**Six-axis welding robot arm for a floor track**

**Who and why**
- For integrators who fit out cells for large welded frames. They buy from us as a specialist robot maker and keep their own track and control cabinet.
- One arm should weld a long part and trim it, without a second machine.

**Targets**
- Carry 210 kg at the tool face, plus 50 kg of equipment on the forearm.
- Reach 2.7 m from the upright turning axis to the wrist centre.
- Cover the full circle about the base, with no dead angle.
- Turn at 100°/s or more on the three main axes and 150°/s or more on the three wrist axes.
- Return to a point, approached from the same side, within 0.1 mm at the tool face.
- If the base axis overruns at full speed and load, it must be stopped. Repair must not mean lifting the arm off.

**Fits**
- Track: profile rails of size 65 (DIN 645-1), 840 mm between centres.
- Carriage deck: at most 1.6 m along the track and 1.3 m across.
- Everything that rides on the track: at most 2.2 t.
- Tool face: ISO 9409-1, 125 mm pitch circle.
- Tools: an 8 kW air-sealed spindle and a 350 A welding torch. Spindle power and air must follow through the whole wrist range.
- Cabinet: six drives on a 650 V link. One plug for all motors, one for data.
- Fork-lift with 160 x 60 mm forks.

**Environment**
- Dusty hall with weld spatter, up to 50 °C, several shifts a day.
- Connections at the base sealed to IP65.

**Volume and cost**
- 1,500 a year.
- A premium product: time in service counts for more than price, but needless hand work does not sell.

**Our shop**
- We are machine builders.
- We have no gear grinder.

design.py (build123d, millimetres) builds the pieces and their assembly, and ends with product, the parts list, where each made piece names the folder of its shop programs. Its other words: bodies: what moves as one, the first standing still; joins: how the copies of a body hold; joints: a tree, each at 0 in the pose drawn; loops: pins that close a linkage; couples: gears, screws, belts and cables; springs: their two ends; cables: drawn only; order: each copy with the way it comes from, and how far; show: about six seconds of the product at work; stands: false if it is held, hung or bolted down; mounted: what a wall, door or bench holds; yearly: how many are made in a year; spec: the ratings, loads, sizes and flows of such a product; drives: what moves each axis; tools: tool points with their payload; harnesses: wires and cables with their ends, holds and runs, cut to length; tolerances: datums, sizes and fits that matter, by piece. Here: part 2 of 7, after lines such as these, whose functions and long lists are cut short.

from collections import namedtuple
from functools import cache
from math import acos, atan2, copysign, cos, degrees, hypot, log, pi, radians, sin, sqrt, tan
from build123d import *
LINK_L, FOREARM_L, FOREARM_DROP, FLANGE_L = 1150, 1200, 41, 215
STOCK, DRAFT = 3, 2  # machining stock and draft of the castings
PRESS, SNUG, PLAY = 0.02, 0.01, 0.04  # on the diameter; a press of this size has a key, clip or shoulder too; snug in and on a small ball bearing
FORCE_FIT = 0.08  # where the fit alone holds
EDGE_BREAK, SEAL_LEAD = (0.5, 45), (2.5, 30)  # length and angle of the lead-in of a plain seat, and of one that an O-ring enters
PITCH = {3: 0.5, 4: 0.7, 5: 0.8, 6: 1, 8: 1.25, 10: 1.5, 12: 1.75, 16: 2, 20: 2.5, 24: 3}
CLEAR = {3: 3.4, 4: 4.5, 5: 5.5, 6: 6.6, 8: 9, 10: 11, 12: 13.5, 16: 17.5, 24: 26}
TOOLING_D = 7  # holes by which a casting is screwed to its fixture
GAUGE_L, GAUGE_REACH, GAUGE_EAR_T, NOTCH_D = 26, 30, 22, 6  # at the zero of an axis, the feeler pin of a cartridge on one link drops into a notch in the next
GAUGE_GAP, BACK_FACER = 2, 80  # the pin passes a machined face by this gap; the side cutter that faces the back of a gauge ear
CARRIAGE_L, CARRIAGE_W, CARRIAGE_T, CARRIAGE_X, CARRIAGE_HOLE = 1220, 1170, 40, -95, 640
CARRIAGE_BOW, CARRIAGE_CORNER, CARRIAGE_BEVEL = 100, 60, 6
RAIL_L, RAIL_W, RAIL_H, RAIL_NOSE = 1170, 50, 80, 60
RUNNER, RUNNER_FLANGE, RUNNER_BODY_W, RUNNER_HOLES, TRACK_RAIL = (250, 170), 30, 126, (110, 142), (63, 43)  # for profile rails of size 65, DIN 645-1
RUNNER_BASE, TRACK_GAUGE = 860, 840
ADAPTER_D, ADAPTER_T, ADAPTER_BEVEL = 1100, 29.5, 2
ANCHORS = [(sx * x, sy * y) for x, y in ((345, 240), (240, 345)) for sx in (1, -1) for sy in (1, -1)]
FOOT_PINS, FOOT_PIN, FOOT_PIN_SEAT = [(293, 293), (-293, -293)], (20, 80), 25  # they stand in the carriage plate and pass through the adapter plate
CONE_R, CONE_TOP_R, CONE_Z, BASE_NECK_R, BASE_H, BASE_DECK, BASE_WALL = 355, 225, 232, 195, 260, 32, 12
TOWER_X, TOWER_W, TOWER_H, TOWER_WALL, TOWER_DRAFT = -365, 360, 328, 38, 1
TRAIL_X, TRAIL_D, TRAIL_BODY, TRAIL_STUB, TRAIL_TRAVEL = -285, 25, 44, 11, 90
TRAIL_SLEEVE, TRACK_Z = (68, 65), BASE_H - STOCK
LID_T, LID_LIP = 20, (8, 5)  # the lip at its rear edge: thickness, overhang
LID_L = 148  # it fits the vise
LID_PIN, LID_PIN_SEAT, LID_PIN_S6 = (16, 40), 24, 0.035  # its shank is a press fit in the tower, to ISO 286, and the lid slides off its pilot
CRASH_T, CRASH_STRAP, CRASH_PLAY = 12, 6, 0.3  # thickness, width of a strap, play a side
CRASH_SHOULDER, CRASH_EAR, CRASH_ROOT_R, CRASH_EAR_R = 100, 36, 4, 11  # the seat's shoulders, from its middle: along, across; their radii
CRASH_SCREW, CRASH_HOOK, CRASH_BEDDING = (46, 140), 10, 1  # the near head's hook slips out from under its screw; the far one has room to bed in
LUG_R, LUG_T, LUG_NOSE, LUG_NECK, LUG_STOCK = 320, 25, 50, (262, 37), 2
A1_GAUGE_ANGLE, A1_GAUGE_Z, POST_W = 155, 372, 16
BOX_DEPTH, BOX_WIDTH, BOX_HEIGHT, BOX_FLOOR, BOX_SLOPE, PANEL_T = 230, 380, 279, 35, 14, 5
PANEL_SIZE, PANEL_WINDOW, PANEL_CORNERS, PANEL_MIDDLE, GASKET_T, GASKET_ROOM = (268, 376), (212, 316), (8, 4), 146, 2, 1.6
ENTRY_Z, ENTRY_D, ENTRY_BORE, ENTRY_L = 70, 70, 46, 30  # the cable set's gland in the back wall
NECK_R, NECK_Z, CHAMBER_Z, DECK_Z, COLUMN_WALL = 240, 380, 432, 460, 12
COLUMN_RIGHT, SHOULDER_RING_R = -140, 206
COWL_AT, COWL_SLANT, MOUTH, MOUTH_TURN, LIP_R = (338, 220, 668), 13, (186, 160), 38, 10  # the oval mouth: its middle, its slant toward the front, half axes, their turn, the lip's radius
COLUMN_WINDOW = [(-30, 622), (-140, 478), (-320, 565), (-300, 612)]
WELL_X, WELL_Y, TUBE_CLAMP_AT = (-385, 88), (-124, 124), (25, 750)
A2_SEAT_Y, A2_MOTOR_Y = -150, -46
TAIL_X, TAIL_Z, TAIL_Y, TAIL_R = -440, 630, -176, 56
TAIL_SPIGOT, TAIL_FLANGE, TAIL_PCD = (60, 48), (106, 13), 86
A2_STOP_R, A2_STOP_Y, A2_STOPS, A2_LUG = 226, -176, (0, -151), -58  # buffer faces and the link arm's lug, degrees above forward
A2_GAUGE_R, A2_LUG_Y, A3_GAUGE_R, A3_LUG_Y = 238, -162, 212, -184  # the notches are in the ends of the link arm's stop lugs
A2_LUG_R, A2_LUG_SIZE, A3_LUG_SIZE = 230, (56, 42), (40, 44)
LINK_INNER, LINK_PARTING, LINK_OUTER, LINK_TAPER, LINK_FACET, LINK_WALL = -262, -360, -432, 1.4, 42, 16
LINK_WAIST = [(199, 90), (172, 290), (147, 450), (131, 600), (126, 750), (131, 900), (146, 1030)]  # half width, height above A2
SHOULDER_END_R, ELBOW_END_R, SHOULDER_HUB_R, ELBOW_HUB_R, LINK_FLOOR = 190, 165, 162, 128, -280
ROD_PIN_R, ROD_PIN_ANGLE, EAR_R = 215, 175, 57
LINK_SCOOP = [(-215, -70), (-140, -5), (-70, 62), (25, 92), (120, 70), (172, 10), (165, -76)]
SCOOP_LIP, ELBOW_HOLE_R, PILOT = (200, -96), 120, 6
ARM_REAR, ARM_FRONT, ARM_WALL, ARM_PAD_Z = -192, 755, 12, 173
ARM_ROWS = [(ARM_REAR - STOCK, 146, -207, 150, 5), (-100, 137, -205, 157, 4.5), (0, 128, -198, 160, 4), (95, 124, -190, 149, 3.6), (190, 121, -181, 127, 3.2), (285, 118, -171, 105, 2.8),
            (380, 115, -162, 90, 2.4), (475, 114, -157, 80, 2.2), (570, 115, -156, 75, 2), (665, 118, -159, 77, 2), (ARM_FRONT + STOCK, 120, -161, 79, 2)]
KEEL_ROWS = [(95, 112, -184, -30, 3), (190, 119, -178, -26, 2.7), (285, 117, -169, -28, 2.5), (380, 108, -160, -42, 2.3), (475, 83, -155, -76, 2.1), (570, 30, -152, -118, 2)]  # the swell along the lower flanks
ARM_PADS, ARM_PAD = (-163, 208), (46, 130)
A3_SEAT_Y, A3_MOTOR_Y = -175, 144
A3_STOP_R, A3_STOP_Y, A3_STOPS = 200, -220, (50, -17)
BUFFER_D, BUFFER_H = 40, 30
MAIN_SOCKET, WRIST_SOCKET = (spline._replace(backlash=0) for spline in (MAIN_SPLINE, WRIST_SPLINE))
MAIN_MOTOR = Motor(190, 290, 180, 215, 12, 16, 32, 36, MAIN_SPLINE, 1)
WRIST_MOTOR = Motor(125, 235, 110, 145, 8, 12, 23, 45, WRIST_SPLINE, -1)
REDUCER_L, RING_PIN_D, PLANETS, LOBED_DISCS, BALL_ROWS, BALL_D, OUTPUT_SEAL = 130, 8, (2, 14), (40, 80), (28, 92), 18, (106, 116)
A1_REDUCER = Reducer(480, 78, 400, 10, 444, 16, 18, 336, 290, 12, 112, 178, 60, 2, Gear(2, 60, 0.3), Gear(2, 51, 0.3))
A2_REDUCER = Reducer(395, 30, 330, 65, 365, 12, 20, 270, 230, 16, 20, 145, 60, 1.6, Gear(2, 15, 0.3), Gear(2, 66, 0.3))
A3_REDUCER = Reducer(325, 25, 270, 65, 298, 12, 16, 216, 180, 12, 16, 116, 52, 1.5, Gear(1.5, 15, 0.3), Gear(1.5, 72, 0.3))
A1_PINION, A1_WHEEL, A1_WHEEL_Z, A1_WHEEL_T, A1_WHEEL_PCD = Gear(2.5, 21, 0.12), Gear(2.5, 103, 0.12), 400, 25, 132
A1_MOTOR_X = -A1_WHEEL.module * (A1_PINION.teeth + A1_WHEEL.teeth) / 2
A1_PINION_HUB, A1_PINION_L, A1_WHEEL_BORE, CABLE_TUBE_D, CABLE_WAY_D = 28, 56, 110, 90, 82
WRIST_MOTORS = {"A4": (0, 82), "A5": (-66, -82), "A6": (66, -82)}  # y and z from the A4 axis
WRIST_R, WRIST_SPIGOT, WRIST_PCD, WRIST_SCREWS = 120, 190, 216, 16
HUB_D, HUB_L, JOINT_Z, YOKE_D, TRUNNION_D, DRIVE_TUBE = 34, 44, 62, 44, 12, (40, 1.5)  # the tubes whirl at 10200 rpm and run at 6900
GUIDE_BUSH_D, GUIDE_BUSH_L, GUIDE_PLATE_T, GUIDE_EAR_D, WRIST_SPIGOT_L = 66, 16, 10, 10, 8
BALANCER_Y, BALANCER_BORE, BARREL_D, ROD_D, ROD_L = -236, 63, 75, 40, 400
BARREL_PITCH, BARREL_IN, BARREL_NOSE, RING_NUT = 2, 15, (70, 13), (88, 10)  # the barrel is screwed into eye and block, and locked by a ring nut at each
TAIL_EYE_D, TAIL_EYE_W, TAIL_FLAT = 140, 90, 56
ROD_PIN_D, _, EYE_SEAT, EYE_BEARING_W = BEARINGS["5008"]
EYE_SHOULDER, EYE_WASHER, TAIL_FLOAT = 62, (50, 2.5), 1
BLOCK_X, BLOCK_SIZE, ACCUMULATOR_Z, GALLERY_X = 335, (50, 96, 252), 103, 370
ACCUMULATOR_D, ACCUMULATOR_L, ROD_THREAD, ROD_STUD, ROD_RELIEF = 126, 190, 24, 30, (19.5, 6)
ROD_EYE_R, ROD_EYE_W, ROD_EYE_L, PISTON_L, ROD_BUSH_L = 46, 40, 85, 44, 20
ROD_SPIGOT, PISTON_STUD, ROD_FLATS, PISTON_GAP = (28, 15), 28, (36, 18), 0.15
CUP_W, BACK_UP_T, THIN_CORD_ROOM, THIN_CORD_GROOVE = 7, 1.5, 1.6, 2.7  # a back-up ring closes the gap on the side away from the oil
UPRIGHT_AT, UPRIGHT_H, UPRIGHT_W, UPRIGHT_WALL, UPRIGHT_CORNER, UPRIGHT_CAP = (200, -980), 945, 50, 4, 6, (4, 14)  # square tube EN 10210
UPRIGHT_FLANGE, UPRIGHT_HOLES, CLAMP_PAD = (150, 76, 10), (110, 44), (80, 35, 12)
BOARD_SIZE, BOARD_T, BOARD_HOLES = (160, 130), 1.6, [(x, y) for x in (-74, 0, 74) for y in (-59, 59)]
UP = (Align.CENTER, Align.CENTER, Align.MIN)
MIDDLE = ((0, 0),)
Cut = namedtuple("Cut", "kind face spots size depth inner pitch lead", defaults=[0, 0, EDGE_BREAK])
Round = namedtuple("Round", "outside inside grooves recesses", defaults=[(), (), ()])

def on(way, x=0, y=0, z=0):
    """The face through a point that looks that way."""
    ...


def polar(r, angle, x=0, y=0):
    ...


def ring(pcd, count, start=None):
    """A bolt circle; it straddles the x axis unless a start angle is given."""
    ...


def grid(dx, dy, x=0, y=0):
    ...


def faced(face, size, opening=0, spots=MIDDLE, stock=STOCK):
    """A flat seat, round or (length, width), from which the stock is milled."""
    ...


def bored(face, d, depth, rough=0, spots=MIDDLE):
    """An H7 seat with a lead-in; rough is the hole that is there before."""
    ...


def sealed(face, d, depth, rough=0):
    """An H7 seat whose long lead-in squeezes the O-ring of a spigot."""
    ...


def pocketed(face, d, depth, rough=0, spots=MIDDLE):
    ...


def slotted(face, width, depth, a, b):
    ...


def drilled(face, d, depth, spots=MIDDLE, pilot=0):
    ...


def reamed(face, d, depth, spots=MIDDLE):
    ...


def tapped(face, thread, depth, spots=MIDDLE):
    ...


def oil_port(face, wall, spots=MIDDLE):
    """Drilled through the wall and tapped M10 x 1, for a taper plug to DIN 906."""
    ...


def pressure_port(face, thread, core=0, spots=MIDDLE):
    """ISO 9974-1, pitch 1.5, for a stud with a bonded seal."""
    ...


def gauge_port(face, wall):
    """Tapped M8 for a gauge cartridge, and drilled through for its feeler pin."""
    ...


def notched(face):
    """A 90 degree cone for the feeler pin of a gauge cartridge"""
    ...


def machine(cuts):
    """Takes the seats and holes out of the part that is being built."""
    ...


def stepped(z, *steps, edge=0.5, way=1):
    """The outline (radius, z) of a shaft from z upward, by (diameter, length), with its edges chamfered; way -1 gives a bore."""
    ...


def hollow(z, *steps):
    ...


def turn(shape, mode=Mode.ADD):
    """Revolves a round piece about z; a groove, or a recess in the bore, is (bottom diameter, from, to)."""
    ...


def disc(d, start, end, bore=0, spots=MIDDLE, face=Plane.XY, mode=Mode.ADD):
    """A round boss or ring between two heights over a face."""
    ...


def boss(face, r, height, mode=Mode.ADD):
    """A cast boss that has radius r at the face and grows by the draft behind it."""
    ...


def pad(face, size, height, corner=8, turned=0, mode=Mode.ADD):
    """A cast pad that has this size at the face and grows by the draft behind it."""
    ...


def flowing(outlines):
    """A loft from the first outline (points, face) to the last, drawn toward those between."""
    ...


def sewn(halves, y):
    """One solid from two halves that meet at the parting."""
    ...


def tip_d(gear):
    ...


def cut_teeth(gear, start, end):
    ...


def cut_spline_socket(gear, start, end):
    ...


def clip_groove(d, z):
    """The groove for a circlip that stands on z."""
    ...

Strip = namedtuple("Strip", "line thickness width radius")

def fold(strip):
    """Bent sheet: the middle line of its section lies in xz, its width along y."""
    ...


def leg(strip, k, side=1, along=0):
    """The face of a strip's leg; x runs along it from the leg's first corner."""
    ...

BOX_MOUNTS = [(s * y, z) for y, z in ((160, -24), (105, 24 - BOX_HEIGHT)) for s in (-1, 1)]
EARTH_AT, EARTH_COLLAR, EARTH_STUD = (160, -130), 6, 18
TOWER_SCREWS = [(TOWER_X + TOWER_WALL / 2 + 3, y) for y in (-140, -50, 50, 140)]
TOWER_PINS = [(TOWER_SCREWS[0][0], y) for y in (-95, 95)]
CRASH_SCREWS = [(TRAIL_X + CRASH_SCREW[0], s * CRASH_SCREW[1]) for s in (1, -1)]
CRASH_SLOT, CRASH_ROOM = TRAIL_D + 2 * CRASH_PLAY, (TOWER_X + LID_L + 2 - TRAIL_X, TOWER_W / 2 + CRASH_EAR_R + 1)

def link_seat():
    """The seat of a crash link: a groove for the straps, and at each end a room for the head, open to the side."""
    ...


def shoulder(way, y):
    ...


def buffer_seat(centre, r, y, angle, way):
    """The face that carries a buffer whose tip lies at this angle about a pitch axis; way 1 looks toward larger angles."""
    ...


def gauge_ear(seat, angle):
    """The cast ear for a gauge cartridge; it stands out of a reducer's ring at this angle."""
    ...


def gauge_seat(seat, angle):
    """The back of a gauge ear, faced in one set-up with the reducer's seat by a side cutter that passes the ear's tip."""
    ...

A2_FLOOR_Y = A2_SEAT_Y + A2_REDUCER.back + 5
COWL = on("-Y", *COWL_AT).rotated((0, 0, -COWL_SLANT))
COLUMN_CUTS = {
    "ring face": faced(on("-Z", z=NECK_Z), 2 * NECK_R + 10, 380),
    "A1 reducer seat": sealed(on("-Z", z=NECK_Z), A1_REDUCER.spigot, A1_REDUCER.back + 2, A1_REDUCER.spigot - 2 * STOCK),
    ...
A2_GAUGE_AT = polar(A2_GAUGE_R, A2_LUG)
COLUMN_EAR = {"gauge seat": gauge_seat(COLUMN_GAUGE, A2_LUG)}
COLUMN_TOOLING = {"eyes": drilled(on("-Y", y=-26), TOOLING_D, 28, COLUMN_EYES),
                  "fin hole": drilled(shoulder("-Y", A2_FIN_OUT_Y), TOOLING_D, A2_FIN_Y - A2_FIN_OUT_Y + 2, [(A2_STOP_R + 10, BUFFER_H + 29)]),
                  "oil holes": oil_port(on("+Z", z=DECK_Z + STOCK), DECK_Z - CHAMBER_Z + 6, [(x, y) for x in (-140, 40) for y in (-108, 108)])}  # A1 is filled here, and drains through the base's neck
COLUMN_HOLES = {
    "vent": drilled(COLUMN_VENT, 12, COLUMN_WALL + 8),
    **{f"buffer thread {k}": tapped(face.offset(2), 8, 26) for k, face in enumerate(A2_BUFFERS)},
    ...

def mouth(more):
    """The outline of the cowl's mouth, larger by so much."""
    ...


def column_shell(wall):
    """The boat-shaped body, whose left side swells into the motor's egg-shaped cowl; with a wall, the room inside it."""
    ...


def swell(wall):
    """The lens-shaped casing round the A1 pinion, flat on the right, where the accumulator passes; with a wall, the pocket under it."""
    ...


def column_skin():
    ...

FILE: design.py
@cache
def column_room():
    with BuildPart() as room:
        add([column_shell(COLUMN_WALL), swell(COLUMN_WALL)])
        disc(2 * NECK_R + 60, NECK_Z - 10, DECK_Z + STOCK, mode=Mode.SUBTRACT)
        disc(2 * SHOULDER_RING_R + 60, 0, -120, face=shoulder("+Y", A2_FLOOR_Y + 14), mode=Mode.SUBTRACT)
        disc(266, 0, -30, face=shoulder("+Y", A2_MOTOR_Y + STOCK), mode=Mode.SUBTRACT)
        disc(2 * TAIL_R + 40, 0, 30, face=on("-Y", TAIL_X, -118, TAIL_Z), mode=Mode.SUBTRACT)
        add(flowing([(mouth(more), COWL.offset(depth)) for more, depth in ((0, 3 * LIP_R), (0, LIP_R), (-1, 2), (LIP_R + 2, -0.5))]))  # the mouth, with its rounded lip
        with BuildSketch(on("-Y", y=90)) as window:
            Polygon(*COLUMN_WINDOW[::-1], align=None)
            fillet(window.vertices(), 16)
        extrude(amount=150, dir=(0, 1, 0))
        with BuildSketch(on("+Z", sum(WELL_X) / 2, sum(WELL_Y) / 2, 655)):
            RectangleRounded(WELL_X[1] - WELL_X[0], WELL_Y[1] - WELL_Y[0], 45)
        extrude(amount=150)
        with BuildSketch(on("-Y", WELL_X[1], *TUBE_CLAMP_AT)):  # the rib that carries the clamp over the cable tube
            Polygon((0, -15), (22, -15), (60, 70), (0, 70), align=None)
        extrude(amount=11, both=True, mode=Mode.SUBTRACT)
        disc(A1_REDUCER.spigot - 2 * STOCK, NECK_Z - 15, CHAMBER_Z)
        disc(94, CHAMBER_Z - 5, DECK_Z + 10)
        disc(276, DECK_Z + STOCK, DECK_Z + 50, spots=[(A1_MOTOR_X, 0)])
        disc(A2_REDUCER.spigot - 2 * STOCK, -30, 10, face=shoulder("-Y", A2_SEAT_Y))
        disc(A2_REDUCER.spigot + 6, -20, A2_SEAT_Y - A2_FLOOR_Y, face=shoulder("-Y", A2_SEAT_Y))
        disc(70, -40, 10, face=shoulder("+Y", A2_MOTOR_Y))
    return room.part


def make_column():
    with BuildPart() as column:
        add(column_skin())
        add(column_room(), mode=Mode.SUBTRACT)
        machine(COLUMN_TOOLING | COLUMN_CUTS | COLUMN_EAR | COLUMN_HOLES)
    return column.part


# ================================================================ link arm
A2_OUT_Y = A2_SEAT_Y + A2_REDUCER.back - REDUCER_L
A3_OUT_Y = A3_SEAT_Y + A3_REDUCER.back - REDUCER_L
ROD_PIN_AT = polar(ROD_PIN_R, ROD_PIN_ANGLE)
EAR_INNER, EAR_FLOOR, EAR_OUTER, PIN_WAY_D = BALANCER_Y - ROD_EYE_W / 2 - 0.5, -324, -424, 62  # the rod pin is drawn from outside
ROD_PIN_FACE, PIN_WAY = (on(way, ROD_PIN_AT[0], y, ROD_PIN_AT[1]) for way, y in (("+Y", EAR_INNER), ("-Y", EAR_OUTER)))
LINK_CLAMPS = [Plane((0, LINK_FLOOR - 4, z), x_dir=(lean, 0, 1), z_dir=(0, -1, 0)) for z, lean in ((45, 0.8), (LINK_L - 132, 0))]
LINK_HOSE_CLAMPS = [Plane((x, LINK_OUTER - 30, z), x_dir=(0, 0, 1), z_dir=(0, -1, 0)) for x, z in ((135, 260), (85, 820))]
LINK_EYES = [(0, LINK_L + ELBOW_END_R + 12), polar(A2_STOP_R - 26, A2_LUG - 9)]
A2_LUG_AT = polar(A2_LUG_R, A2_LUG)
A2_LUG_END, A3_LUG_END = on("+Y", A2_LUG_AT[0], A2_LUG_Y, A2_LUG_AT[1]), on("+Y", 0, A3_LUG_Y, LINK_L - A3_STOP_R)
HUB_CAST_Y = A2_OUT_Y + PILOT + STOCK
LINK_CUTS = {
    "shoulder face": faced(on("+Y", y=A2_OUT_Y + PILOT), 2 * SHOULDER_HUB_R + 6),
    "shoulder seat": bored(on("+Y", y=A2_OUT_Y + PILOT), A2_REDUCER.carrier, PILOT),
    "shoulder holes": drilled(on("+Y", y=A2_OUT_Y), CLEAR[16], A2_OUT_Y - LINK_FLOOR + 4, ring(A2_REDUCER.out_pcd, A2_REDUCER.out_count)),
    "elbow face": faced(on("+Y", 0, A3_OUT_Y + PILOT, LINK_L), 2 * ELBOW_HUB_R + 6),
    "elbow seat": bored(on("+Y", 0, A3_OUT_Y + PILOT, LINK_L), A3_REDUCER.carrier, PILOT),
    "elbow holes": drilled(on("+Y", 0, A3_OUT_Y, LINK_L), CLEAR[16], A3_OUT_Y - LINK_FLOOR + 4, ring(A3_REDUCER.out_pcd, A3_REDUCER.out_count)),
    "A2 lug end": faced(A2_LUG_END, 72),
    "A3 lug end": faced(A3_LUG_END, 62),
    "ear face": pocketed(ROD_PIN_FACE.offset(STOCK), 84, STOCK),
    "rod pin seat": bored(ROD_PIN_FACE, ROD_PIN_D, EAR_INNER - EAR_FLOOR + 3),
    "cap seat": pocketed(PIN_WAY.offset(STOCK), PIN_WAY_D, STOCK + 7.5, PIN_WAY_D - 2 * STOCK),
    "pin head seat": pocketed(PIN_WAY.offset(EAR_OUTER - EAR_FLOOR + STOCK), 52, STOCK, ROD_PIN_D),
    "shoulder bolt seats": pocketed(on("-Y", y=LINK_FLOOR - 1), 28, 3, CLEAR[16], ring(A2_REDUCER.out_pcd, A2_REDUCER.out_count)),
    "elbow bolt seats": pocketed(on("-Y", 0, LINK_FLOOR - 1, LINK_L), 28, 3, CLEAR[16], ring(A3_REDUCER.out_pcd, A3_REDUCER.out_count)),
}
LINK_TOOLING = {f"eye {k}": drilled(on("+Y", x, y, z), TOOLING_D, depth) for k, ((x, z), y, depth) in enumerate(zip(LINK_EYES, (LINK_PARTING + 12, HUB_CAST_Y), (26, HUB_CAST_Y - LINK_FLOOR + 2)))}
LINK_HOLES = {
    **{f"clamp thread {k}": tapped(face, 10, 13) for k, face in enumerate(LINK_CLAMPS + LINK_HOSE_CLAMPS)},
    "A2 notch": notched(on("+Y", A2_GAUGE_AT[0], A2_LUG_Y, A2_GAUGE_AT[1])),
    "A3 notch": notched(on("+Y", 0, A3_LUG_Y, LINK_L - A3_GAUGE_R)),
}


def link_section(by, face):
    """The link arm's side outline, moved in by so much."""
    low, high = SHOULDER_END_R - by, ELBOW_END_R - by
    with BuildSketch(face) as section:
        with BuildLine():
            for s in (1, -1):
                points = [polar(low, -8), *((w - by, z) for w, z in LINK_WAIST), polar(high, -8, 0, LINK_L)]
                Spline(*((s * x, z) for x, z in points), tangents=[(s * sin(radians(8)), cos(radians(8)))] * 2)
            ThreePointArc(polar(low, -8), (0, -low), polar(low, 188))
            ThreePointArc(polar(high, -8, 0, LINK_L), (0, LINK_L + high), polar(high, 188, 0, LINK_L))
        make_face()
    return section.sketch.face()


def link_shell(wall):
    outer = Plane((0, LINK_OUTER + wall, 0), x_dir=(1, 0, 0), z_dir=(0, -cos(radians(LINK_TAPER)), sin(radians(LINK_TAPER))))
    halves = []
    for end in (link_section(LINK_FACET + 0.6 * wall, on("-Y", y=LINK_FLOOR if wall else LINK_INNER)), link_section(wall + 4, outer)):
        with BuildPart() as half:
            loft([link_section(wall, on("-Y", y=LINK_PARTING)), end], ruled=True)
            fillet(half.faces().filter_by(GeomType.PLANE).sort_by_distance(end.center())[0].edges(), 24 - wall)
        halves.append(half.part)
    return sewn(halves, LINK_PARTING)


@cache
def link_skin():
    with BuildPart() as ear:
        boss(ROD_PIN_FACE.offset(-2.5), EAR_R - 3, EAR_INNER - 2.5 - LINK_PARTING)
        boss(ROD_PIN_FACE.offset(STOCK), ROD_PIN_D, 8)
        with BuildSketch(on("-Y", y=LINK_PARTING)) as web:
            SlotCenterPoint((ROD_PIN_AT[0] + 45, ROD_PIN_AT[1] + 60), ROD_PIN_AT, 2 * EAR_R + 2)
        extrude(web.sketch, LINK_PARTING - EAR_OUTER, taper=DRAFT)
        fillet(ear.faces().sort_by(Axis.Y)[0].edges(), 18)
        extrude(web.sketch, -50, taper=12)
    with BuildPart() as skin:
        add(link_shell(0))
        add(ear.part)
        boss(on("+Y", y=HUB_CAST_Y), SHOULDER_HUB_R, 120)
        boss(on("+Y", 0, A3_OUT_Y + PILOT + STOCK, LINK_L), ELBOW_HUB_R, 70)
        pad(A2_LUG_END.offset(STOCK), A2_LUG_SIZE, A2_LUG_Y + STOCK - LINK_FLOOR, 8, -A2_LUG)
        x, z = polar(A2_LUG_R - 40, A2_LUG)
        pad(on("+Y", x, HUB_CAST_Y, z), (130, 80), HUB_CAST_Y - LINK_FLOOR, 36, -A2_LUG)  # it backs the lug up to 10 from the buffers, for 200 kN
        pad(A3_LUG_END.offset(STOCK), A3_LUG_SIZE, A3_LUG_Y + STOCK - LINK_INNER + 6)
        for way in ("+Y", "-Y"):
            pad(on(way, 0, LINK_PARTING, LINK_EYES[0][1] - 14).offset(12), (50, 56), 12, 24)
        for face in LINK_HOSE_CLAMPS:
            boss(face, 20, 60)
    return skin.part


@cache
def link_room():
    with BuildPart() as room:
        add(link_shell(LINK_WALL))
        with BuildSketch(on("-Y", y=LINK_PARTING - LINK_WALL)) as scoop:
            with BuildLine():
                Spline(*LINK_SCOOP)
                Polyline(LINK_SCOOP[-1], SCOOP_LIP, (SCOOP_LIP[0], -250), (LINK_SCOOP[0][0], -250), LINK_SCOOP[0])
            make_face()
        extrude(amount=LINK_PARTING - LINK_WALL - LINK_OUTER + 12, dir=(0, -1, 0))
        with BuildSketch(on("-Y", y=LINK_FLOOR)):
            add(scoop.sketch_local)
            Polygon((100, -39), LINK_SCOOP[-1], SCOOP_LIP, (SCOOP_LIP[0], 120), (100, 120), align=None, mode=Mode.SUBTRACT)  # the sloping front wall stays whole
            Circle(A2_REDUCER.out_pcd / 2 + 17)  # room for the key
            with Locations((0, LINK_L)):
                Circle(ELBOW_HOLE_R)
            with Locations((0, LINK_L - 100)):
                RectangleRounded(116, 104, 28)
        extrude(amount=LINK_FLOOR - LINK_OUTER + 12, dir=(0, -1, 0))
        with BuildSketch(on("-Y", y=LINK_PARTING)):  # the ear is cored from the inside
            SlotCenterPoint((ROD_PIN_AT[0] + 45, ROD_PIN_AT[1] + 60), ROD_PIN_AT, 2 * EAR_R - 3 * LINK_WALL)
        extrude(amount=34, both=True)
        disc(PIN_WAY_D - 2 * STOCK, -40, 20, face=PIN_WAY)
        for face in LINK_CLAMPS:
            boss(face, 20, 8, mode=Mode.SUBTRACT)
    return room.part


def make_link_arm():
    with BuildPart() as link:
        add(link_skin())
        add(link_room(), mode=Mode.SUBTRACT)
        machine(LINK_TOOLING | LINK_CUTS | LINK_HOLES)
    return link.part


# ================================================================ forearm
A3_BUFFERS = [buffer_seat((0, 0), A3_STOP_R, A3_STOP_Y, angle, way) for angle, way in zip(A3_STOPS, (1, -1))]
A3_FLOOR_Y = A3_SEAT_Y + A3_REDUCER.back + 5
ARM_BACK, ARM_MOUTH = on("-X", ARM_REAR, 0, -FOREARM_DROP), on("+X", ARM_FRONT, 0, -FOREARM_DROP)
MOTOR_SPOTS = [(y, -z) for y, z in WRIST_MOTORS.values()]
GUIDE_SEAT, WRIST_DOWELS = WRIST_SPIGOT_L + GUIDE_PLATE_T + 0.6, ring(WRIST_PCD, 2, 0)
ARM_CLAMP = Plane((470, 0, 106), x_dir=(0, 1, 0), z_dir=(0, 0, 1))
ARM_SIDE_PAD = on("+Y", 300, 128, -60)
ARM_GAUGE = on("+Y", 0, A3_LUG_Y + GAUGE_GAP + GAUGE_REACH, -A3_GAUGE_R)
FOREARM_EAR = {"gauge seat": gauge_seat(ARM_GAUGE, -90)}
A3_PLUGS = [on(way, y=-142).offset(A3_REDUCER.flange_d / 2 + 2.5) for way in ("+Z", "-Z")]
FOREARM_CUTS = {
    "motor face": faced(ARM_BACK, (304, 392)),
    "motor seats": bored(ARM_BACK, WRIST_MOTOR.spigot, 5, 60, MOTOR_SPOTS),
    "guide bush seats": bored(ARM_BACK.offset(-5), GUIDE_BUSH_D, GUIDE_BUSH_L, 60, MOTOR_SPOTS),
    "motor threads": tapped(ARM_BACK, 8, 20, [(y + u, z + v) for y, z in MOTOR_SPOTS for u, v in ring(WRIST_MOTOR.pcd, 4)]),
    "wrist face": faced(ARM_MOUTH, 2 * WRIST_R + 8, 170),
    "wrist seat": bored(ARM_MOUTH, WRIST_SPIGOT, GUIDE_SEAT, WRIST_SPIGOT - 2 * STOCK),
    "guide ear seat": pocketed(ARM_MOUTH, GUIDE_EAR_D, GUIDE_SEAT, spots=[(0, WRIST_SPIGOT / 2)]),
    "wrist threads": tapped(ARM_MOUTH, 8, 23, ring(WRIST_PCD, WRIST_SCREWS)),
    "dowel holes": reamed(ARM_MOUTH, 10, 10, WRIST_DOWELS),
    "A3 reducer face": faced(on("-Y", y=A3_SEAT_Y), A3_REDUCER.flange_d + 11, 250),
    "A3 reducer seat": sealed(on("-Y", y=A3_SEAT_Y), A3_REDUCER.spigot, 22, A3_REDUCER.spigot - 2 * STOCK),
    "A3 reducer threads": tapped(on("-Y", y=A3_SEAT_Y), 12, 28, ring(A3_REDUCER.pcd, A3_REDUCER.count)),
    "seal seat": bored(on("-Y", y=A3_FLOOR_Y), 47, 9),
    "shaft way": pocketed(on("-Y", y=A3_FLOOR_Y + 9), 34, 12),
    "A3 motor face": faced(on("+Y", y=A3_MOTOR_Y), 272, 100),
    "A3 motor seat": bored(on("+Y", y=A3_MOTOR_Y), MAIN_MOTOR.spigot, 5, 120),
    "A3 motor threads": tapped(on("+Y", y=A3_MOTOR_Y), 12, 22, ring(MAIN_MOTOR.pcd, 4)),
}
FOREARM_HOLES = {
    **{f"buffer thread {k}": tapped(face.offset(2), 8, 26) for k, face in enumerate(A3_BUFFERS)},
    "pad threads": tapped(on("+Z", z=ARM_PAD_Z), 10, 20, [(x, y) for x in ARM_PADS for y in (-45, 45)]),
    "clamp thread": tapped(ARM_CLAMP, 10, 14),
    "gauge thread": gauge_port(ARM_GAUGE, GAUGE_EAR_T),
    "bracket threads": tapped(ARM_SIDE_PAD, 8, 17, [(-30, 0), (30, 0)]),
    **{f"oil hole {k}": oil_port(face, 32) for k, face in enumerate(A3_PLUGS)},
}


def arm_section(x, half, low, high, fullness):
    """A section between an ellipse (fullness 2) and a box; both sides lean in from the parting by the draft."""
    edges = []
    for side in (1, -1):
        points = []
        for k in range(13):
            c, s = cos(pi * k / 12), abs(sin(pi * k / 12)) * (0 < k < 12)
            r = (abs(c) ** fullness + s ** fullness) ** (-1 / fullness)
            lean = half * r * s * tan(radians(DRAFT)) * min(1, 2 * (fullness - 2))
            points.append(Vector(x, side * half * r * s, (low + high) / 2 + ((high - low) / 2 - lean) * r * c))
        slope = tan(radians(DRAFT))
        edges.append(Edge.make_spline(points, [Vector(0, side, -slope) * half * 0.26, Vector(0, -side, -slope) * half * 0.26], parameters=list(range(13)), scale=False))
    return Face(Wire(edges))


def forearm_shell(wall):
    with BuildPart() as shell:
        loft([arm_section(x, half - wall, low + wall, high - wall, fullness) for x, half, low, high, fullness in ARM_ROWS])
    return shell.part


@cache
def forearm_skin():
    ends = [Vector(seat.origin.X, seat.origin.Z) for seat in A3_BUFFERS]
    with BuildPart() as stop:
        with BuildSketch(on("-Y", y=-70)) as block:
            Polygon(*(end + Vector(polar(r, angle)) for end, angle, order in zip(ends, A3_STOPS, (1, -1)) for r in (28, -50)[::order]), align=None)
            offset(amount=(-70 - A3_STOP_Y) * tan(radians(DRAFT / 2)), kind=Kind.INTERSECTION)
            fillet(block.vertices(), 8)
        extrude(amount=-70 - A3_STOP_Y + BUFFER_D / 2 + 3, taper=DRAFT / 2)
        boss(on("+Y", y=A3_SEAT_Y), A3_REDUCER.flange_d / 2 + 6, 80, Mode.SUBTRACT)
    with BuildPart() as skin:
        add(forearm_shell(0))
        loft([arm_section(*row) for row in KEEL_ROWS])
        boss(on("-Y", y=A3_SEAT_Y - STOCK), A3_REDUCER.flange_d / 2 + 1, -A3_SEAT_Y + STOCK)
        boss(on("+Y", y=A3_MOTOR_Y + STOCK), 132, 70)
        for x in ARM_PADS:
            pad(on("+Z", x, 0, ARM_PAD_Z), ARM_PAD, 70)
        add(stop.part)
        gauge_ear(ARM_GAUGE, -90)
        boss(ARM_CLAMP, 18, 34)
        pad(ARM_SIDE_PAD, (90, 36), 20)
    return skin.part


@cache
def forearm_room():
    with BuildPart() as room:
        add(forearm_shell(ARM_WALL))
        split(bisect_by=ARM_BACK.offset(-26), keep=Keep.BOTTOM)
        split(bisect_by=ARM_MOUTH.offset(-34), keep=Keep.BOTTOM)
        disc(A3_REDUCER.flange_d - 10, -20, 60, face=on("-Y", y=A3_FLOOR_Y), mode=Mode.SUBTRACT)
        disc(YOKE_D + 8, -30, -350, spots=MOTOR_SPOTS[1:2], face=ARM_BACK)  # way for the A5 cardan shaft
        disc(250, -34, 10, face=on("+Y", y=A3_MOTOR_Y), mode=Mode.SUBTRACT)
        disc(60, -40, 12, spots=MOTOR_SPOTS, face=ARM_BACK)
        disc(WRIST_SPIGOT - 2 * STOCK, -50, 12, face=ARM_MOUTH)
        disc(120, -50, 12, face=on("+Y", y=A3_MOTOR_Y))
        disc(A3_REDUCER.spigot - 2 * STOCK, -30, 12, face=on("-Y", y=A3_SEAT_Y))
        disc(A3_REDUCER.spigot + 4, -20, A3_SEAT_Y - A3_FLOOR_Y, face=on("-Y", y=A3_SEAT_Y))
        with BuildSketch(on("-Y", y=-60)):  # the stop is cored from the inside
            middle = sum(A3_STOPS) / 2
            with Locations(polar(177, middle)):
                SlotOverall(140, 26, rotation=middle + 90)
        extrude(amount=-72 - A3_SEAT_Y)
    return room.part


def make_forearm():
    with BuildPart() as forearm:
        add(forearm_skin())
        add(forearm_room(), mode=Mode.SUBTRACT)
        machine(FOREARM_CUTS | FOREARM_EAR | FOREARM_HOLES)
    return forearm.part


# ================================================================ carriage, A1 and the connector box
RAIL_Y = (CARRIAGE_W - RAIL_W) / 2
RAIL_SCREWS, RUNNERS = (-480, -160, 160, 480), grid(RUNNER_BASE, TRACK_GAUGE, CARRIAGE_X)
PLATE_TOOLING = ring(CARRIAGE_HOLE + 80, 4, 0)
LINE_CLAMP = Plane((-670, -240, CARRIAGE_T), x_dir=(0, -1, 0), z_dir=(0, 0, 1))
CARRIAGE_HOLES = {
    "anchor threads": tapped(on("+Z", z=CARRIAGE_T), 24, CARRIAGE_T + 6, ANCHORS),
    "pin holes": reamed(on("+Z", z=CARRIAGE_T), FOOT_PIN[0], CARRIAGE_T + 2, FOOT_PINS),
    "rail threads": tapped(on("-Z"), 16, 24, [(CARRIAGE_X + x, s * RAIL_Y) for x in RAIL_SCREWS for s in (1, -1)]),
    "runner threads": tapped(on("-Z"), 12, 24, [spot for middle in RUNNERS for spot in grid(*RUNNER_HOLES, *middle)]),
    "clamp thread": tapped(LINE_CLAMP, 10, 14),
    "tooling holes": drilled(on("+Z", z=CARRIAGE_T), TOOLING_D, CARRIAGE_T + 1, PLATE_TOOLING),
}
UPRIGHT_SCREWS = grid(*UPRIGHT_HOLES)
RAIL_SOLE = on("-Y", z=RAIL_W / 2)
RAIL_HOLES = {
    "screw holes": drilled(RAIL_SOLE, CLEAR[16], RAIL_H + 1, [(x, 0) for x in RAIL_SCREWS]),
    "counterbores": pocketed(RAIL_SOLE, 26, 20, CLEAR[16], [(x, 0) for x in RAIL_SCREWS]),
    "upright threads": tapped(on("+Z", UPRIGHT_AT[0] - CARRIAGE_X, RAIL_H / 2, RAIL_W), 10, 20, UPRIGHT_SCREWS),
}
ADAPTER_HOLES = {"pin holes": drilled(on("+Z", z=ADAPTER_T), FOOT_PIN[0] + 0.5, ADAPTER_T + 1, FOOT_PINS), "tooling holes": drilled(on("+Z", z=ADAPTER_T), TOOLING_D, ADAPTER_T + 1, PLATE_TOOLING)}
LID_LINK_SEAT = on("-Z", TRAIL_X)
LID_CUTS = {"lip": faced(on("-Z", TOWER_X + LID_LIP[1] - 15, 0, LID_T - LID_LIP[0]), (30, TOWER_W + 12), stock=LID_T - LID_LIP[0])}
LID_HOLES = {
    "pin holes": reamed(on("+Z", z=LID_T), LID_PIN[0], LID_T + 1, TOWER_PINS),
    "screw holes": drilled(on("+Z", z=LID_T), CLEAR[10], LID_T + 1, TOWER_SCREWS),
    "link threads": tapped(on("-Z", z=CRASH_T), 6, LID_T - CRASH_T + 2, CRASH_SCREWS),
}
POST_H = A1_GAUGE_Z - TOWER_H - LID_T + 10
POST_HOLES = {"gauge thread": gauge_port(on("+X", POST_W / 2, 0, POST_H - 10), POST_W)}
LUG_CUTS = {f"face {way}": faced(on(way, 205, 0, z), (98, 300), stock=LUG_STOCK) for way, z in (("+Z", LUG_T), ("-Z", 0))}
LUG_HOLES = {"screw holes": drilled(on("+Z", z=LUG_T + LUG_STOCK), CLEAR[16], LUG_T + 2 * LUG_STOCK + 1, [spot for spot in ring(A1_REDUCER.pcd, A1_REDUCER.count) if spot[0] > 190])}


def make_carriage_plate():
    with BuildPart() as plate:
        with BuildSketch(on("+Z", CARRIAGE_X)) as plan:
            with BuildLine():
                for s in (1, -1):
                    x, y = s * CARRIAGE_L / 2, s * CARRIAGE_W / 2
                    Line((-x, y), (x, y))
                    SagittaArc((x, y), (x, -y), CARRIAGE_BOW)
            make_face()
            fillet(plan.vertices(), CARRIAGE_CORNER)
        extrude(amount=CARRIAGE_T)
        chamfer(plate.edges().group_by(Axis.Z)[-1], CARRIAGE_BEVEL)
        disc(CARRIAGE_HOLE, 0, CARRIAGE_T, mode=Mode.SUBTRACT)
        machine(CARRIAGE_HOLES)
    return plate.part


def rail_blank():
    with BuildPart() as blank:
        with BuildSketch() as side:
            Rectangle(RAIL_L, RAIL_H, align=(Align.CENTER, Align.MIN))
            fillet(side.vertices().group_by(Axis.Y)[0], RAIL_NOSE)
        extrude(amount=RAIL_W)
    return blank.part


def make_carriage_rail():
    with BuildPart() as rail:
        add(rail_blank())
        machine(RAIL_HOLES)
    return rail.part


def make_adapter_plate():
    with BuildPart() as plate:
        disc(ADAPTER_D, 0, ADAPTER_T, CARRIAGE_HOLE)
        chamfer(plate.edges().group_by(Axis.Z)[-1].sort_by(SortBy.RADIUS)[-1], ADAPTER_BEVEL)
        disc(45, 0, ADAPTER_T, spots=ANCHORS, mode=Mode.SUBTRACT)
        machine(ADAPTER_HOLES)
    return plate.part


def lid_blank():
    with BuildPart() as blank:
        with BuildSketch():
            with Locations((TOWER_X, 0)):
                RectangleRounded(LID_L, TOWER_W - 10, 12, align=(Align.MIN, Align.CENTER))
            Circle(NECK_R + 8, mode=Mode.SUBTRACT)
        extrude(amount=LID_T)
    return blank.part


def make_tower_lid():
    with BuildPart() as lid:
        add(lid_blank())
        extrude(LID_LINK_SEAT * link_seat(), -CRASH_T, mode=Mode.SUBTRACT)
        machine(LID_CUTS | LID_HOLES)
    return lid.part

def make_crash_link():
    """Solution annealed, so that its straps can stretch by two fifths of their length."""
    x, y = CRASH_SLOT / 2 + CRASH_STRAP, CRASH_SHOULDER + CRASH_PLAY
    ear, throat, notch = CRASH_EAR - CRASH_PLAY, CRASH_SCREW[0] - CLEAR[6] / 2, CRASH_SCREW[1] + CRASH_BEDDING
    side, tip, end = CRASH_SCREW[0] + CRASH_HOOK, CRASH_SCREW[1] - CRASH_HOOK, CRASH_SCREW[1] + CRASH_HOOK
    half = [(x, y), (throat, y), (throat, notch), (throat + CLEAR[6], notch), (throat + CLEAR[6], tip), (side, tip), (side, end), (-ear, end), (-ear, y), (-x, y)]
    with BuildPart() as link:
        with BuildSketch() as plan:
            Polygon(*half, *((u, -v) for u, v in half[::-1]), align=None)
            fillet([corner for corner in plan.vertices() if corner.X < -x - 1], CRASH_EAR_R)
            fillet([corner for corner in plan.vertices() if abs(corner.X) < x + 1], CRASH_ROOT_R)
            fillet([corner for corner in plan.vertices() if corner.X > throat - 1 and abs(abs(corner.Y) - notch) > 1], 2)
            with Locations((CRASH_SCREW[0], notch), (CRASH_SCREW[0], -notch)):
                Circle(CLEAR[6] / 2, mode=Mode.SUBTRACT)
            SlotCenterPoint((0, 0), (0, TRAIL_TRAVEL), CRASH_SLOT, mode=Mode.SUBTRACT)
        extrude(amount=CRASH_T)
    return link.part


def make_gauge_post():
    with BuildPart() as post:
        Box(POST_W, POST_W, POST_H, align=UP)
        machine(POST_HOLES)
    return post.part


@cache
def lug_skin():
    side = [(LUG_R - LUG_NOSE / 2, 0.4 * LUG_NOSE), LUG_NECK, *(polar(243, angle) for angle in (15, 25, 35)), *(polar(203, angle) for angle in (35, 21, 7))]
    with BuildSketch(Plane.XY.offset(LUG_T / 2)) as plan:
        Polygon(*side, *((x, -y) for x, y in side[::-1]), align=None)
        fillet(plan.vertices(), 14)
    with BuildPart() as skin:
        extrude(plan.sketch, LUG_T / 2 + LUG_STOCK, both=True, taper=DRAFT)
        with Locations((LUG_R - LUG_NOSE / 2, 0, LUG_T / 2)):
            Sphere(LUG_NOSE / 2)
    return skin.part


def make_stop_lug():
    with BuildPart() as lug:
        add(lug_skin())
        machine(LUG_CUTS | LUG_HOLES)
    return lug.part


def round_piece(shape, cuts=None):
    with BuildPart() as piece:
        turn(shape)
        if cuts:
            machine(cuts)
    return piece.part


TRAILING_STOP = Round(stepped(-TRAIL_STUB, (TRAIL_D, TRAIL_STUB), (TRAIL_BODY, TOWER_H - TRACK_Z - 1), (TRAIL_D, TRAIL_STUB), edge=1))
CABLE_TUBE = Round(stepped(-5, (100, 5), (CABLE_TUBE_D + FORCE_FIT + PRESS, BASE_DECK), (CABLE_TUBE_D - PLAY, DECK_Z - BASE_H + 8), edge=1), stepped(-5, (CABLE_WAY_D, DECK_Z - BASE_H + BASE_DECK + 13), edge=2, way=-1))
TUBE_LINER = Round(stepped(-35, (CABLE_WAY_D + FORCE_FIT + SNUG, 35), (CABLE_TUBE_D - 1, 6), edge=1), stepped(-35, (CABLE_WAY_D - 8, 41), edge=2.5, way=-1))  # one in each end
A1_WHEEL_BLANK = Round(stepped(0, (tip_d(A1_WHEEL), A1_WHEEL_T)), hollow(0, (A1_WHEEL_BORE, A1_WHEEL_T)))
A1_WHEEL_HOLES = {"screw holes": drilled(on("+Z", z=A1_WHEEL_T), CLEAR[8], A1_WHEEL_T + 1, ring(A1_WHEEL_PCD, 6)), "counterbores": pocketed(on("+Z", z=A1_WHEEL_T), 15, 9, CLEAR[8], ring(A1_WHEEL_PCD, 6))}
A1_PINION_BLANK = Round(stepped(0, (44, A1_PINION_HUB), (tip_d(A1_PINION), A1_PINION_L - A1_PINION_HUB)), hollow(0, (27.5, MAIN_MOTOR.shaft - 4), (33, A1_PINION_L - MAIN_MOTOR.shaft + 4)))


def make_trailing_stop():
    return round_piece(TRAILING_STOP)


def make_cable_tube():
    return round_piece(CABLE_TUBE)


def make_tube_liner():
    return round_piece(TUBE_LINER)


def make_a1_wheel():
    with BuildPart() as wheel:
        turn(A1_WHEEL_BLANK)
        machine(A1_WHEEL_HOLES)
        cut_teeth(A1_WHEEL, 0, A1_WHEEL_T)
    return wheel.part


def make_a1_pinion():
    with BuildPart() as pinion:
        turn(A1_PINION_BLANK)
        cut_teeth(A1_PINION, A1_PINION_HUB, A1_PINION_L)
        cut_spline_socket(MAIN_SOCKET, 0, A1_PINION_L)
    return pinion.part


# Hood and back are seam welded to a closed box, IP65. Its origin is the foot of the tower's face.
BOX_LEAN = tan(radians(BOX_SLOPE))
HOOD = Strip([(0, 0), (-BOX_DEPTH, 0), (BOX_HEIGHT * BOX_LEAN - BOX_DEPTH, BOX_HEIGHT), (0, BOX_HEIGHT)], PANEL_T, BOX_WIDTH, PANEL_T)
HOOD_FACE = leg(HOOD, 1)
PANEL_FACE = HOOD_FACE.offset(GASKET_ROOM + PANEL_T)
PANEL_SCREWS = [(PANEL_MIDDLE + x, y) for x in (-120, 0, 120) for y in range(-172, 173, 86 if x else 344)]
HOOD_HOLES = {"window": Cut("window", HOOD_FACE, [(PANEL_MIDDLE, 0)], PANEL_WINDOW, PANEL_T)}
HOOD_THREADS = {"panel threads": tapped(HOOD_FACE, 5, PANEL_T + 2, PANEL_SCREWS)}
AIR_UNIT_AT, AIR_INLET, AIR_OUTLET, BOWL_L = (202, -60), (-10, 97, 34), (-10, -97, 34), 78
MANIFOLD_AT, MANIFOLD_MOUTH, MANIFOLD_PORTS = (216, 124), 68, [(17, 24, 16), (-17, 24, 16), (12, 52, 8), (-12, 52, 8)]  # across, height, hose
REGULATOR_AT, REGULATOR_MOUTH, REGULATOR_PORTS, REGULATOR_H = (74, -40), 40, (13, -13), 44
BULKHEAD_AT, BULKHEAD_D, BULKHEAD_RISE, BULKHEAD_MOUTH = (REGULATOR_AT[0] + REGULATOR_PORTS[1], -140), 14, 22, 20
PANEL_THREADS = {
    "air unit threads": tapped(on("+Z", z=PANEL_T), 5, PANEL_T + 2, [(AIR_UNIT_AT[0] + 25 + x, AIR_UNIT_AT[1] + y) for x, y in ((22, -95), (22, 95))]),
    "manifold threads": tapped(on("+Z", z=PANEL_T), 5, PANEL_T + 2, [(MANIFOLD_AT[0] + x, MANIFOLD_AT[1]) for x in (-54, 54)]),
    "regulator threads": tapped(on("+Z", z=PANEL_T), 5, PANEL_T + 2, [(REGULATOR_AT[0] + x, REGULATOR_AT[1]) for x in (-33, 33)]),
}
# The back and both sides are one sheet: its z stands out from the tower, its y points up. The cabinet's cables plug into the right side
BACK_PLACE = Plane((0, 0, BOX_HEIGHT / 2), x_dir=(0, -1, 0), z_dir=(-1, 0, 0))
BACK_X, BACK_H = (BOX_WIDTH - PANEL_T) / 2, BOX_HEIGHT - PANEL_T
BACK = Strip([(-BACK_X, BOX_DEPTH), (-BACK_X, PANEL_T / 2), (BACK_X, PANEL_T / 2), (BACK_X, BOX_DEPTH)], PANEL_T, BACK_H, PANEL_T)
BACK_WALL, SOCKET_WALL = on("+Z", 0, -BOX_HEIGHT / 2, PANEL_T), on("+X", BOX_WIDTH / 2, -BOX_HEIGHT / 2)
MOTOR_SOCKET, MODULE_PITCH, SOCKET_BACK, ROUND_SOCKET_SCREWS, STANDOFF_L, BOARD_Z = (50, 170), 26, 19, (26, 26), 12, 200
MOTOR_SOCKET_SEAT = on("+X", *SOCKET_WALL.from_local_coords((122, 112, 0))).rotated((90 - BOX_SLOPE, 0, 0))
ROUND_SOCKETS = {"data": (170, 40), "spindle sensors": (112, 48), "spindle power": (48, 68)}
BACK_HOLES = {
    "mounts": drilled(BACK_WALL, 8.5, PANEL_T, [(-y, -z) for y, z in (*BOX_MOUNTS, EARTH_AT)]),
    "cable entry": drilled(BACK_WALL, ENTRY_D + 1, PANEL_T, [(0, ENTRY_Z)]),
    "motor socket": Cut("window", MOTOR_SOCKET_SEAT, MIDDLE, (MOTOR_SOCKET[0] + 1, MOTOR_SOCKET[1] + 1), PANEL_T),
    "round sockets": drilled(SOCKET_WALL, 24, PANEL_T, list(ROUND_SOCKETS.values())),
}
BACK_THREADS = {
    "motor socket threads": tapped(MOTOR_SOCKET_SEAT, 5, PANEL_T + 2, grid(40, MOTOR_SOCKET[1] + 20)),
    "round socket threads": tapped(SOCKET_WALL, 3, PANEL_T + 2, [spot for middle in ROUND_SOCKETS.values() for spot in grid(*ROUND_SOCKET_SCREWS, *middle)]),
    "cable entry threads": tapped(BACK_WALL, 5, PANEL_T + 2, grid(ENTRY_D + 4, ENTRY_D + 4, 0, ENTRY_Z)),
    "standoffs": drilled(BACK_WALL, 4.2, PANEL_T + 1, [(x, BOARD_Z + y) for x, y in BOARD_HOLES]),
}


def make_box_hood():
    with BuildPart() as hood:
        fold(HOOD)
        machine(HOOD_HOLES | HOOD_THREADS)
    return hood.part


def side_outline():
    """What the hood encloses, up from its middle and out from the tower."""
    front = BOX_DEPTH - BOX_HEIGHT / 2 * BOX_LEAN - PANEL_T / 2 / cos(radians(BOX_SLOPE))
    with BuildSketch() as outline:
        Polygon((-BACK_H / 2, 0), (BACK_H / 2, 0), *((y, front - y * BOX_LEAN) for y in (BACK_H / 2, -BACK_H / 2)), align=None)
        fillet(outline.vertices().filter_by_position(Axis.Y, 1, BOX_DEPTH), HOOD.radius)
    return outline.sketch


def make_box_back():
    with BuildPart() as back:
        fold(BACK)
        extrude(Plane.YZ * side_outline(), BOX_WIDTH, both=True, mode=Mode.INTERSECT)
        machine(BACK_HOLES | BACK_THREADS)
    return back.part


def panel_outline(window=None):
    with BuildSketch() as outline:
        with Locations((PANEL_MIDDLE, 0)):
            RectangleRounded(*PANEL_SIZE, PANEL_CORNERS[0])
            if window:
                RectangleRounded(*window, PANEL_CORNERS[1], mode=Mode.SUBTRACT)
        with Locations(*PANEL_SCREWS):
            Circle(CLEAR[5] / 2, mode=Mode.SUBTRACT)
    return outline.sketch


def make_connector_panel():
    with BuildPart() as panel:
        extrude(panel_outline(), PANEL_T)
        disc(BULKHEAD_D + 0.5, 0, PANEL_T, spots=[BULKHEAD_AT], mode=Mode.SUBTRACT)
        machine(PANEL_THREADS)
    return panel.part


def make_panel_gasket():
    with BuildPart() as gasket:
        extrude(panel_outline(PANEL_WINDOW), GASKET_T)
    return gasket.part


# ================================================================ counterbalancer, along z from the tail pivot
TAIL_COLLAR_Z, TAIL_CLIP_Z = (TAIL_Y - BALANCER_Y + side * (EYE_BEARING_W / 2 + TAIL_FLOAT) for side in (-1, 1))
TAIL_PIN = Round(stepped(-TAIL_SPIGOT[1], (TAIL_SPIGOT[0] + 2 * PRESS, TAIL_SPIGOT[1]), TAIL_FLANGE, (EYE_SHOULDER - 4, TAIL_COLLAR_Z - TAIL_FLANGE[1] - 3), (EYE_WASHER[0], 3),
                         (ROD_PIN_D - PLAY, TAIL_CLIP_Z - TAIL_COLLAR_Z + 6)), grooves=[clip_groove(ROD_PIN_D, TAIL_CLIP_Z)])
TAIL_PIN_HOLES = {"screw holes": drilled(on("+Z", z=TAIL_FLANGE[1]), CLEAR[8], TAIL_FLANGE[1] + 1, ring(TAIL_PCD, 8)), "counterbores": pocketed(on("+Z", z=TAIL_FLANGE[1]), 15, 8.5, CLEAR[8], ring(TAIL_PCD, 8))}
ROD_PIN_SEAT, ROD_PIN_HEAD, ROD_CLIP_Z = EAR_INNER - EAR_FLOOR, 6, EYE_WASHER[1] + EYE_BEARING_W + 0.3
ROD_PIN = Round(stepped(-ROD_PIN_SEAT - ROD_PIN_HEAD, (50, ROD_PIN_HEAD), (ROD_PIN_D + 2 * PRESS, ROD_PIN_SEAT - 1), (ROD_PIN_D - PLAY, ROD_CLIP_Z + 7), edge=1),
                grooves=[(ROD_PIN_D - 1, 14 - ROD_PIN_SEAT, -26), clip_groove(ROD_PIN_D, ROD_CLIP_Z)])
ROD_PIN_HOLES = {"puller thread": tapped(on("-Z", z=-ROD_PIN_SEAT - ROD_PIN_HEAD), 16, 24)}
TAIL_EYE = Round(stepped(-TAIL_EYE_W / 2, (TAIL_EYE_D, TAIL_EYE_W), edge=2), hollow(-TAIL_EYE_W / 2, (EYE_SEAT - PRESS, (TAIL_EYE_W + EYE_BEARING_W) / 2), (EYE_SHOULDER, (TAIL_EYE_W - EYE_BEARING_W) / 2)))
BARREL_START, BARREL_END, BLOCK_FRONT = TAIL_FLAT - BARREL_IN, BLOCK_X + BARREL_IN + BARREL_NOSE[1], BLOCK_X + BLOCK_SIZE[0]
BARREL_THREAD_L = BARREL_IN + RING_NUT[1] + 3


def barrel_socket(face):
    return Cut("tap", face, MIDDLE, BARREL_D, BARREL_IN, pitch=BARREL_PITCH)


def eye_rim(r, angle):
    return Plane(polar(r, angle), z_dir=polar(1, angle))


def grease_port(r):
    """Tapped M6 for a nipple on the upper side of an eye, and drilled through to the groove in the bearing's outer ring."""
    return Cut("tap", eye_rim(r, -120), MIDDLE, 6, 8, r - EYE_SEAT / 2 + 1, PITCH[6])


BREATHER = eye_rim(TAIL_EYE_D / 2, 43)
TAIL_EYE_CUTS = {
    "nut face": faced(on("+X", TAIL_FLAT), (96, TAIL_EYE_W + 24), stock=TAIL_EYE_D / 2 - TAIL_FLAT),
    "barrel thread": barrel_socket(on("+X", TAIL_FLAT)),
    "breather thread": Cut("tap", BREATHER, MIDDLE, 5, 7, 22, PITCH[5]),
    "nipple thread": grease_port(TAIL_EYE_D / 2),
}
BARREL = Round(stepped(BARREL_START, (BARREL_D, BARREL_END - BARREL_NOSE[1] - BARREL_START), (BARREL_NOSE[0] - PLAY, BARREL_NOSE[1]), edge=1),
               stepped(BARREL_START, (BALANCER_BORE, BARREL_END - BARREL_START), edge=1, way=-1), [(BARREL_NOSE[0] - 2 * THIN_CORD_ROOM, BARREL_END - 2 - THIN_CORD_GROOVE, BARREL_END - 2)])
RING_NUT_BLANK = Round(stepped(0, RING_NUT, edge=1), hollow(0, (BARREL_D, RING_NUT[1])))
RING_NUT_HOLES = {f"spanner hole {way}": drilled(on(way, z=RING_NUT[1] / 2).offset(RING_NUT[0] / 2), 5, 4) for way in ("+X", "+Y", "-X", "-Y")}
GLAND_SCREWS = ring(80, 8)
GLAND = Round(stepped(-8, (BALANCER_BORE - PLAY, 8), (96, 14), (62, 22)), hollow(-8, (ROD_D + 4, ROD_BUSH_L), (ROD_D + 0.3, 17), (50, 7)),  # bush, rod seal, wiper
              [(BALANCER_BORE - 2 * THIN_CORD_ROOM, -6, THIN_CORD_GROOVE - 6)], [(50, 16, 24)])
GLAND_HOLES = {"screw holes": drilled(on("+Z", z=14), CLEAR[8], 15, GLAND_SCREWS)}
PISTON_THREAD_L, LEAD_FLARE = PISTON_L - ROD_SPIGOT[1] - 1, SEAL_LEAD[0] * tan(radians(SEAL_LEAD[1]))
PISTON = Round(stepped(0, (BALANCER_BORE - 2 * PISTON_GAP, PISTON_L), edge=1),
               (*hollow(0, (ROD_THREAD, PISTON_THREAD_L)), (ROD_SPIGOT[0] / 2, PISTON_THREAD_L), (ROD_SPIGOT[0] / 2, PISTON_L - SEAL_LEAD[0]), (ROD_SPIGOT[0] / 2 + LEAD_FLARE, PISTON_L)),
               [(BALANCER_BORE - 10, 17, 17.5 + BACK_UP_T + CUP_W), (BALANCER_BORE - 3, 4, 10), (BALANCER_BORE - 3, PISTON_L - 10, PISTON_L - 4)])  # the seal, between two guide rings
PISTON_HOLES = {"spanner holes": drilled(on("-Z"), 8, 10, ring(42, 2, 0))}  # piston and eye are tightened to 300 Nm against the rod's flats
PISTON_ROD = Round(stepped(-ROD_SPIGOT[1] - PISTON_STUD, (ROD_THREAD, PISTON_STUD), (ROD_SPIGOT[0] - PLAY, ROD_SPIGOT[1]), (ROD_D - PLAY, ROD_L), (ROD_THREAD, ROD_STUD), edge=1.8),
                   grooves=[(ROD_SPIGOT[0] - 2 * THIN_CORD_ROOM, -5 - THIN_CORD_GROOVE - BACK_UP_T, -5), *((ROD_RELIEF[0], z, z + ROD_RELIEF[1]) for z in (-ROD_SPIGOT[1] - ROD_RELIEF[1], ROD_L))])
ROD_CUTS = {f"flat {way}": slotted(on(way, z=ROD_L - 4 - ROD_FLATS[1] / 2).offset(ROD_D / 2), ROD_FLATS[1], (ROD_D - ROD_FLATS[0]) / 2, (-12, 0), (12, 0)) for way in ("+X", "-X")}
BLOCK_REAR, BLOCK_FACE = on("-Z", z=BLOCK_X), on("+Z", z=BLOCK_FRONT)
GAUGE_FACE, FILL_FACE = on("-Y", 72, -30, GALLERY_X), on("-Y", -72, -30, GALLERY_X)
BLOCK_CUTS = {
    "bore": sealed(BLOCK_FACE, BALANCER_BORE, BLOCK_FRONT - BARREL_END + 1),
    "gland threads": tapped(BLOCK_FACE, 8, 19, [spot for spot in GLAND_SCREWS]),
    "accumulator ports": pressure_port(BLOCK_REAR, 18, GALLERY_X - BLOCK_X + 5, [(-ACCUMULATOR_Z, 0), (ACCUMULATOR_Z, 0)]),
}
BLOCK_SOCKET = {"barrel thread": barrel_socket(BLOCK_REAR), "seal seat": sealed(BLOCK_REAR.offset(-BARREL_IN - 2 * BARREL_PITCH), BARREL_NOSE[0], BARREL_NOSE[1] - 2 * BARREL_PITCH)}
BLOCK_ENDS = [on(way, s * BLOCK_SIZE[2] / 2, 0, GALLERY_X) for way, s in (("+X", 1), ("-X", -1))]
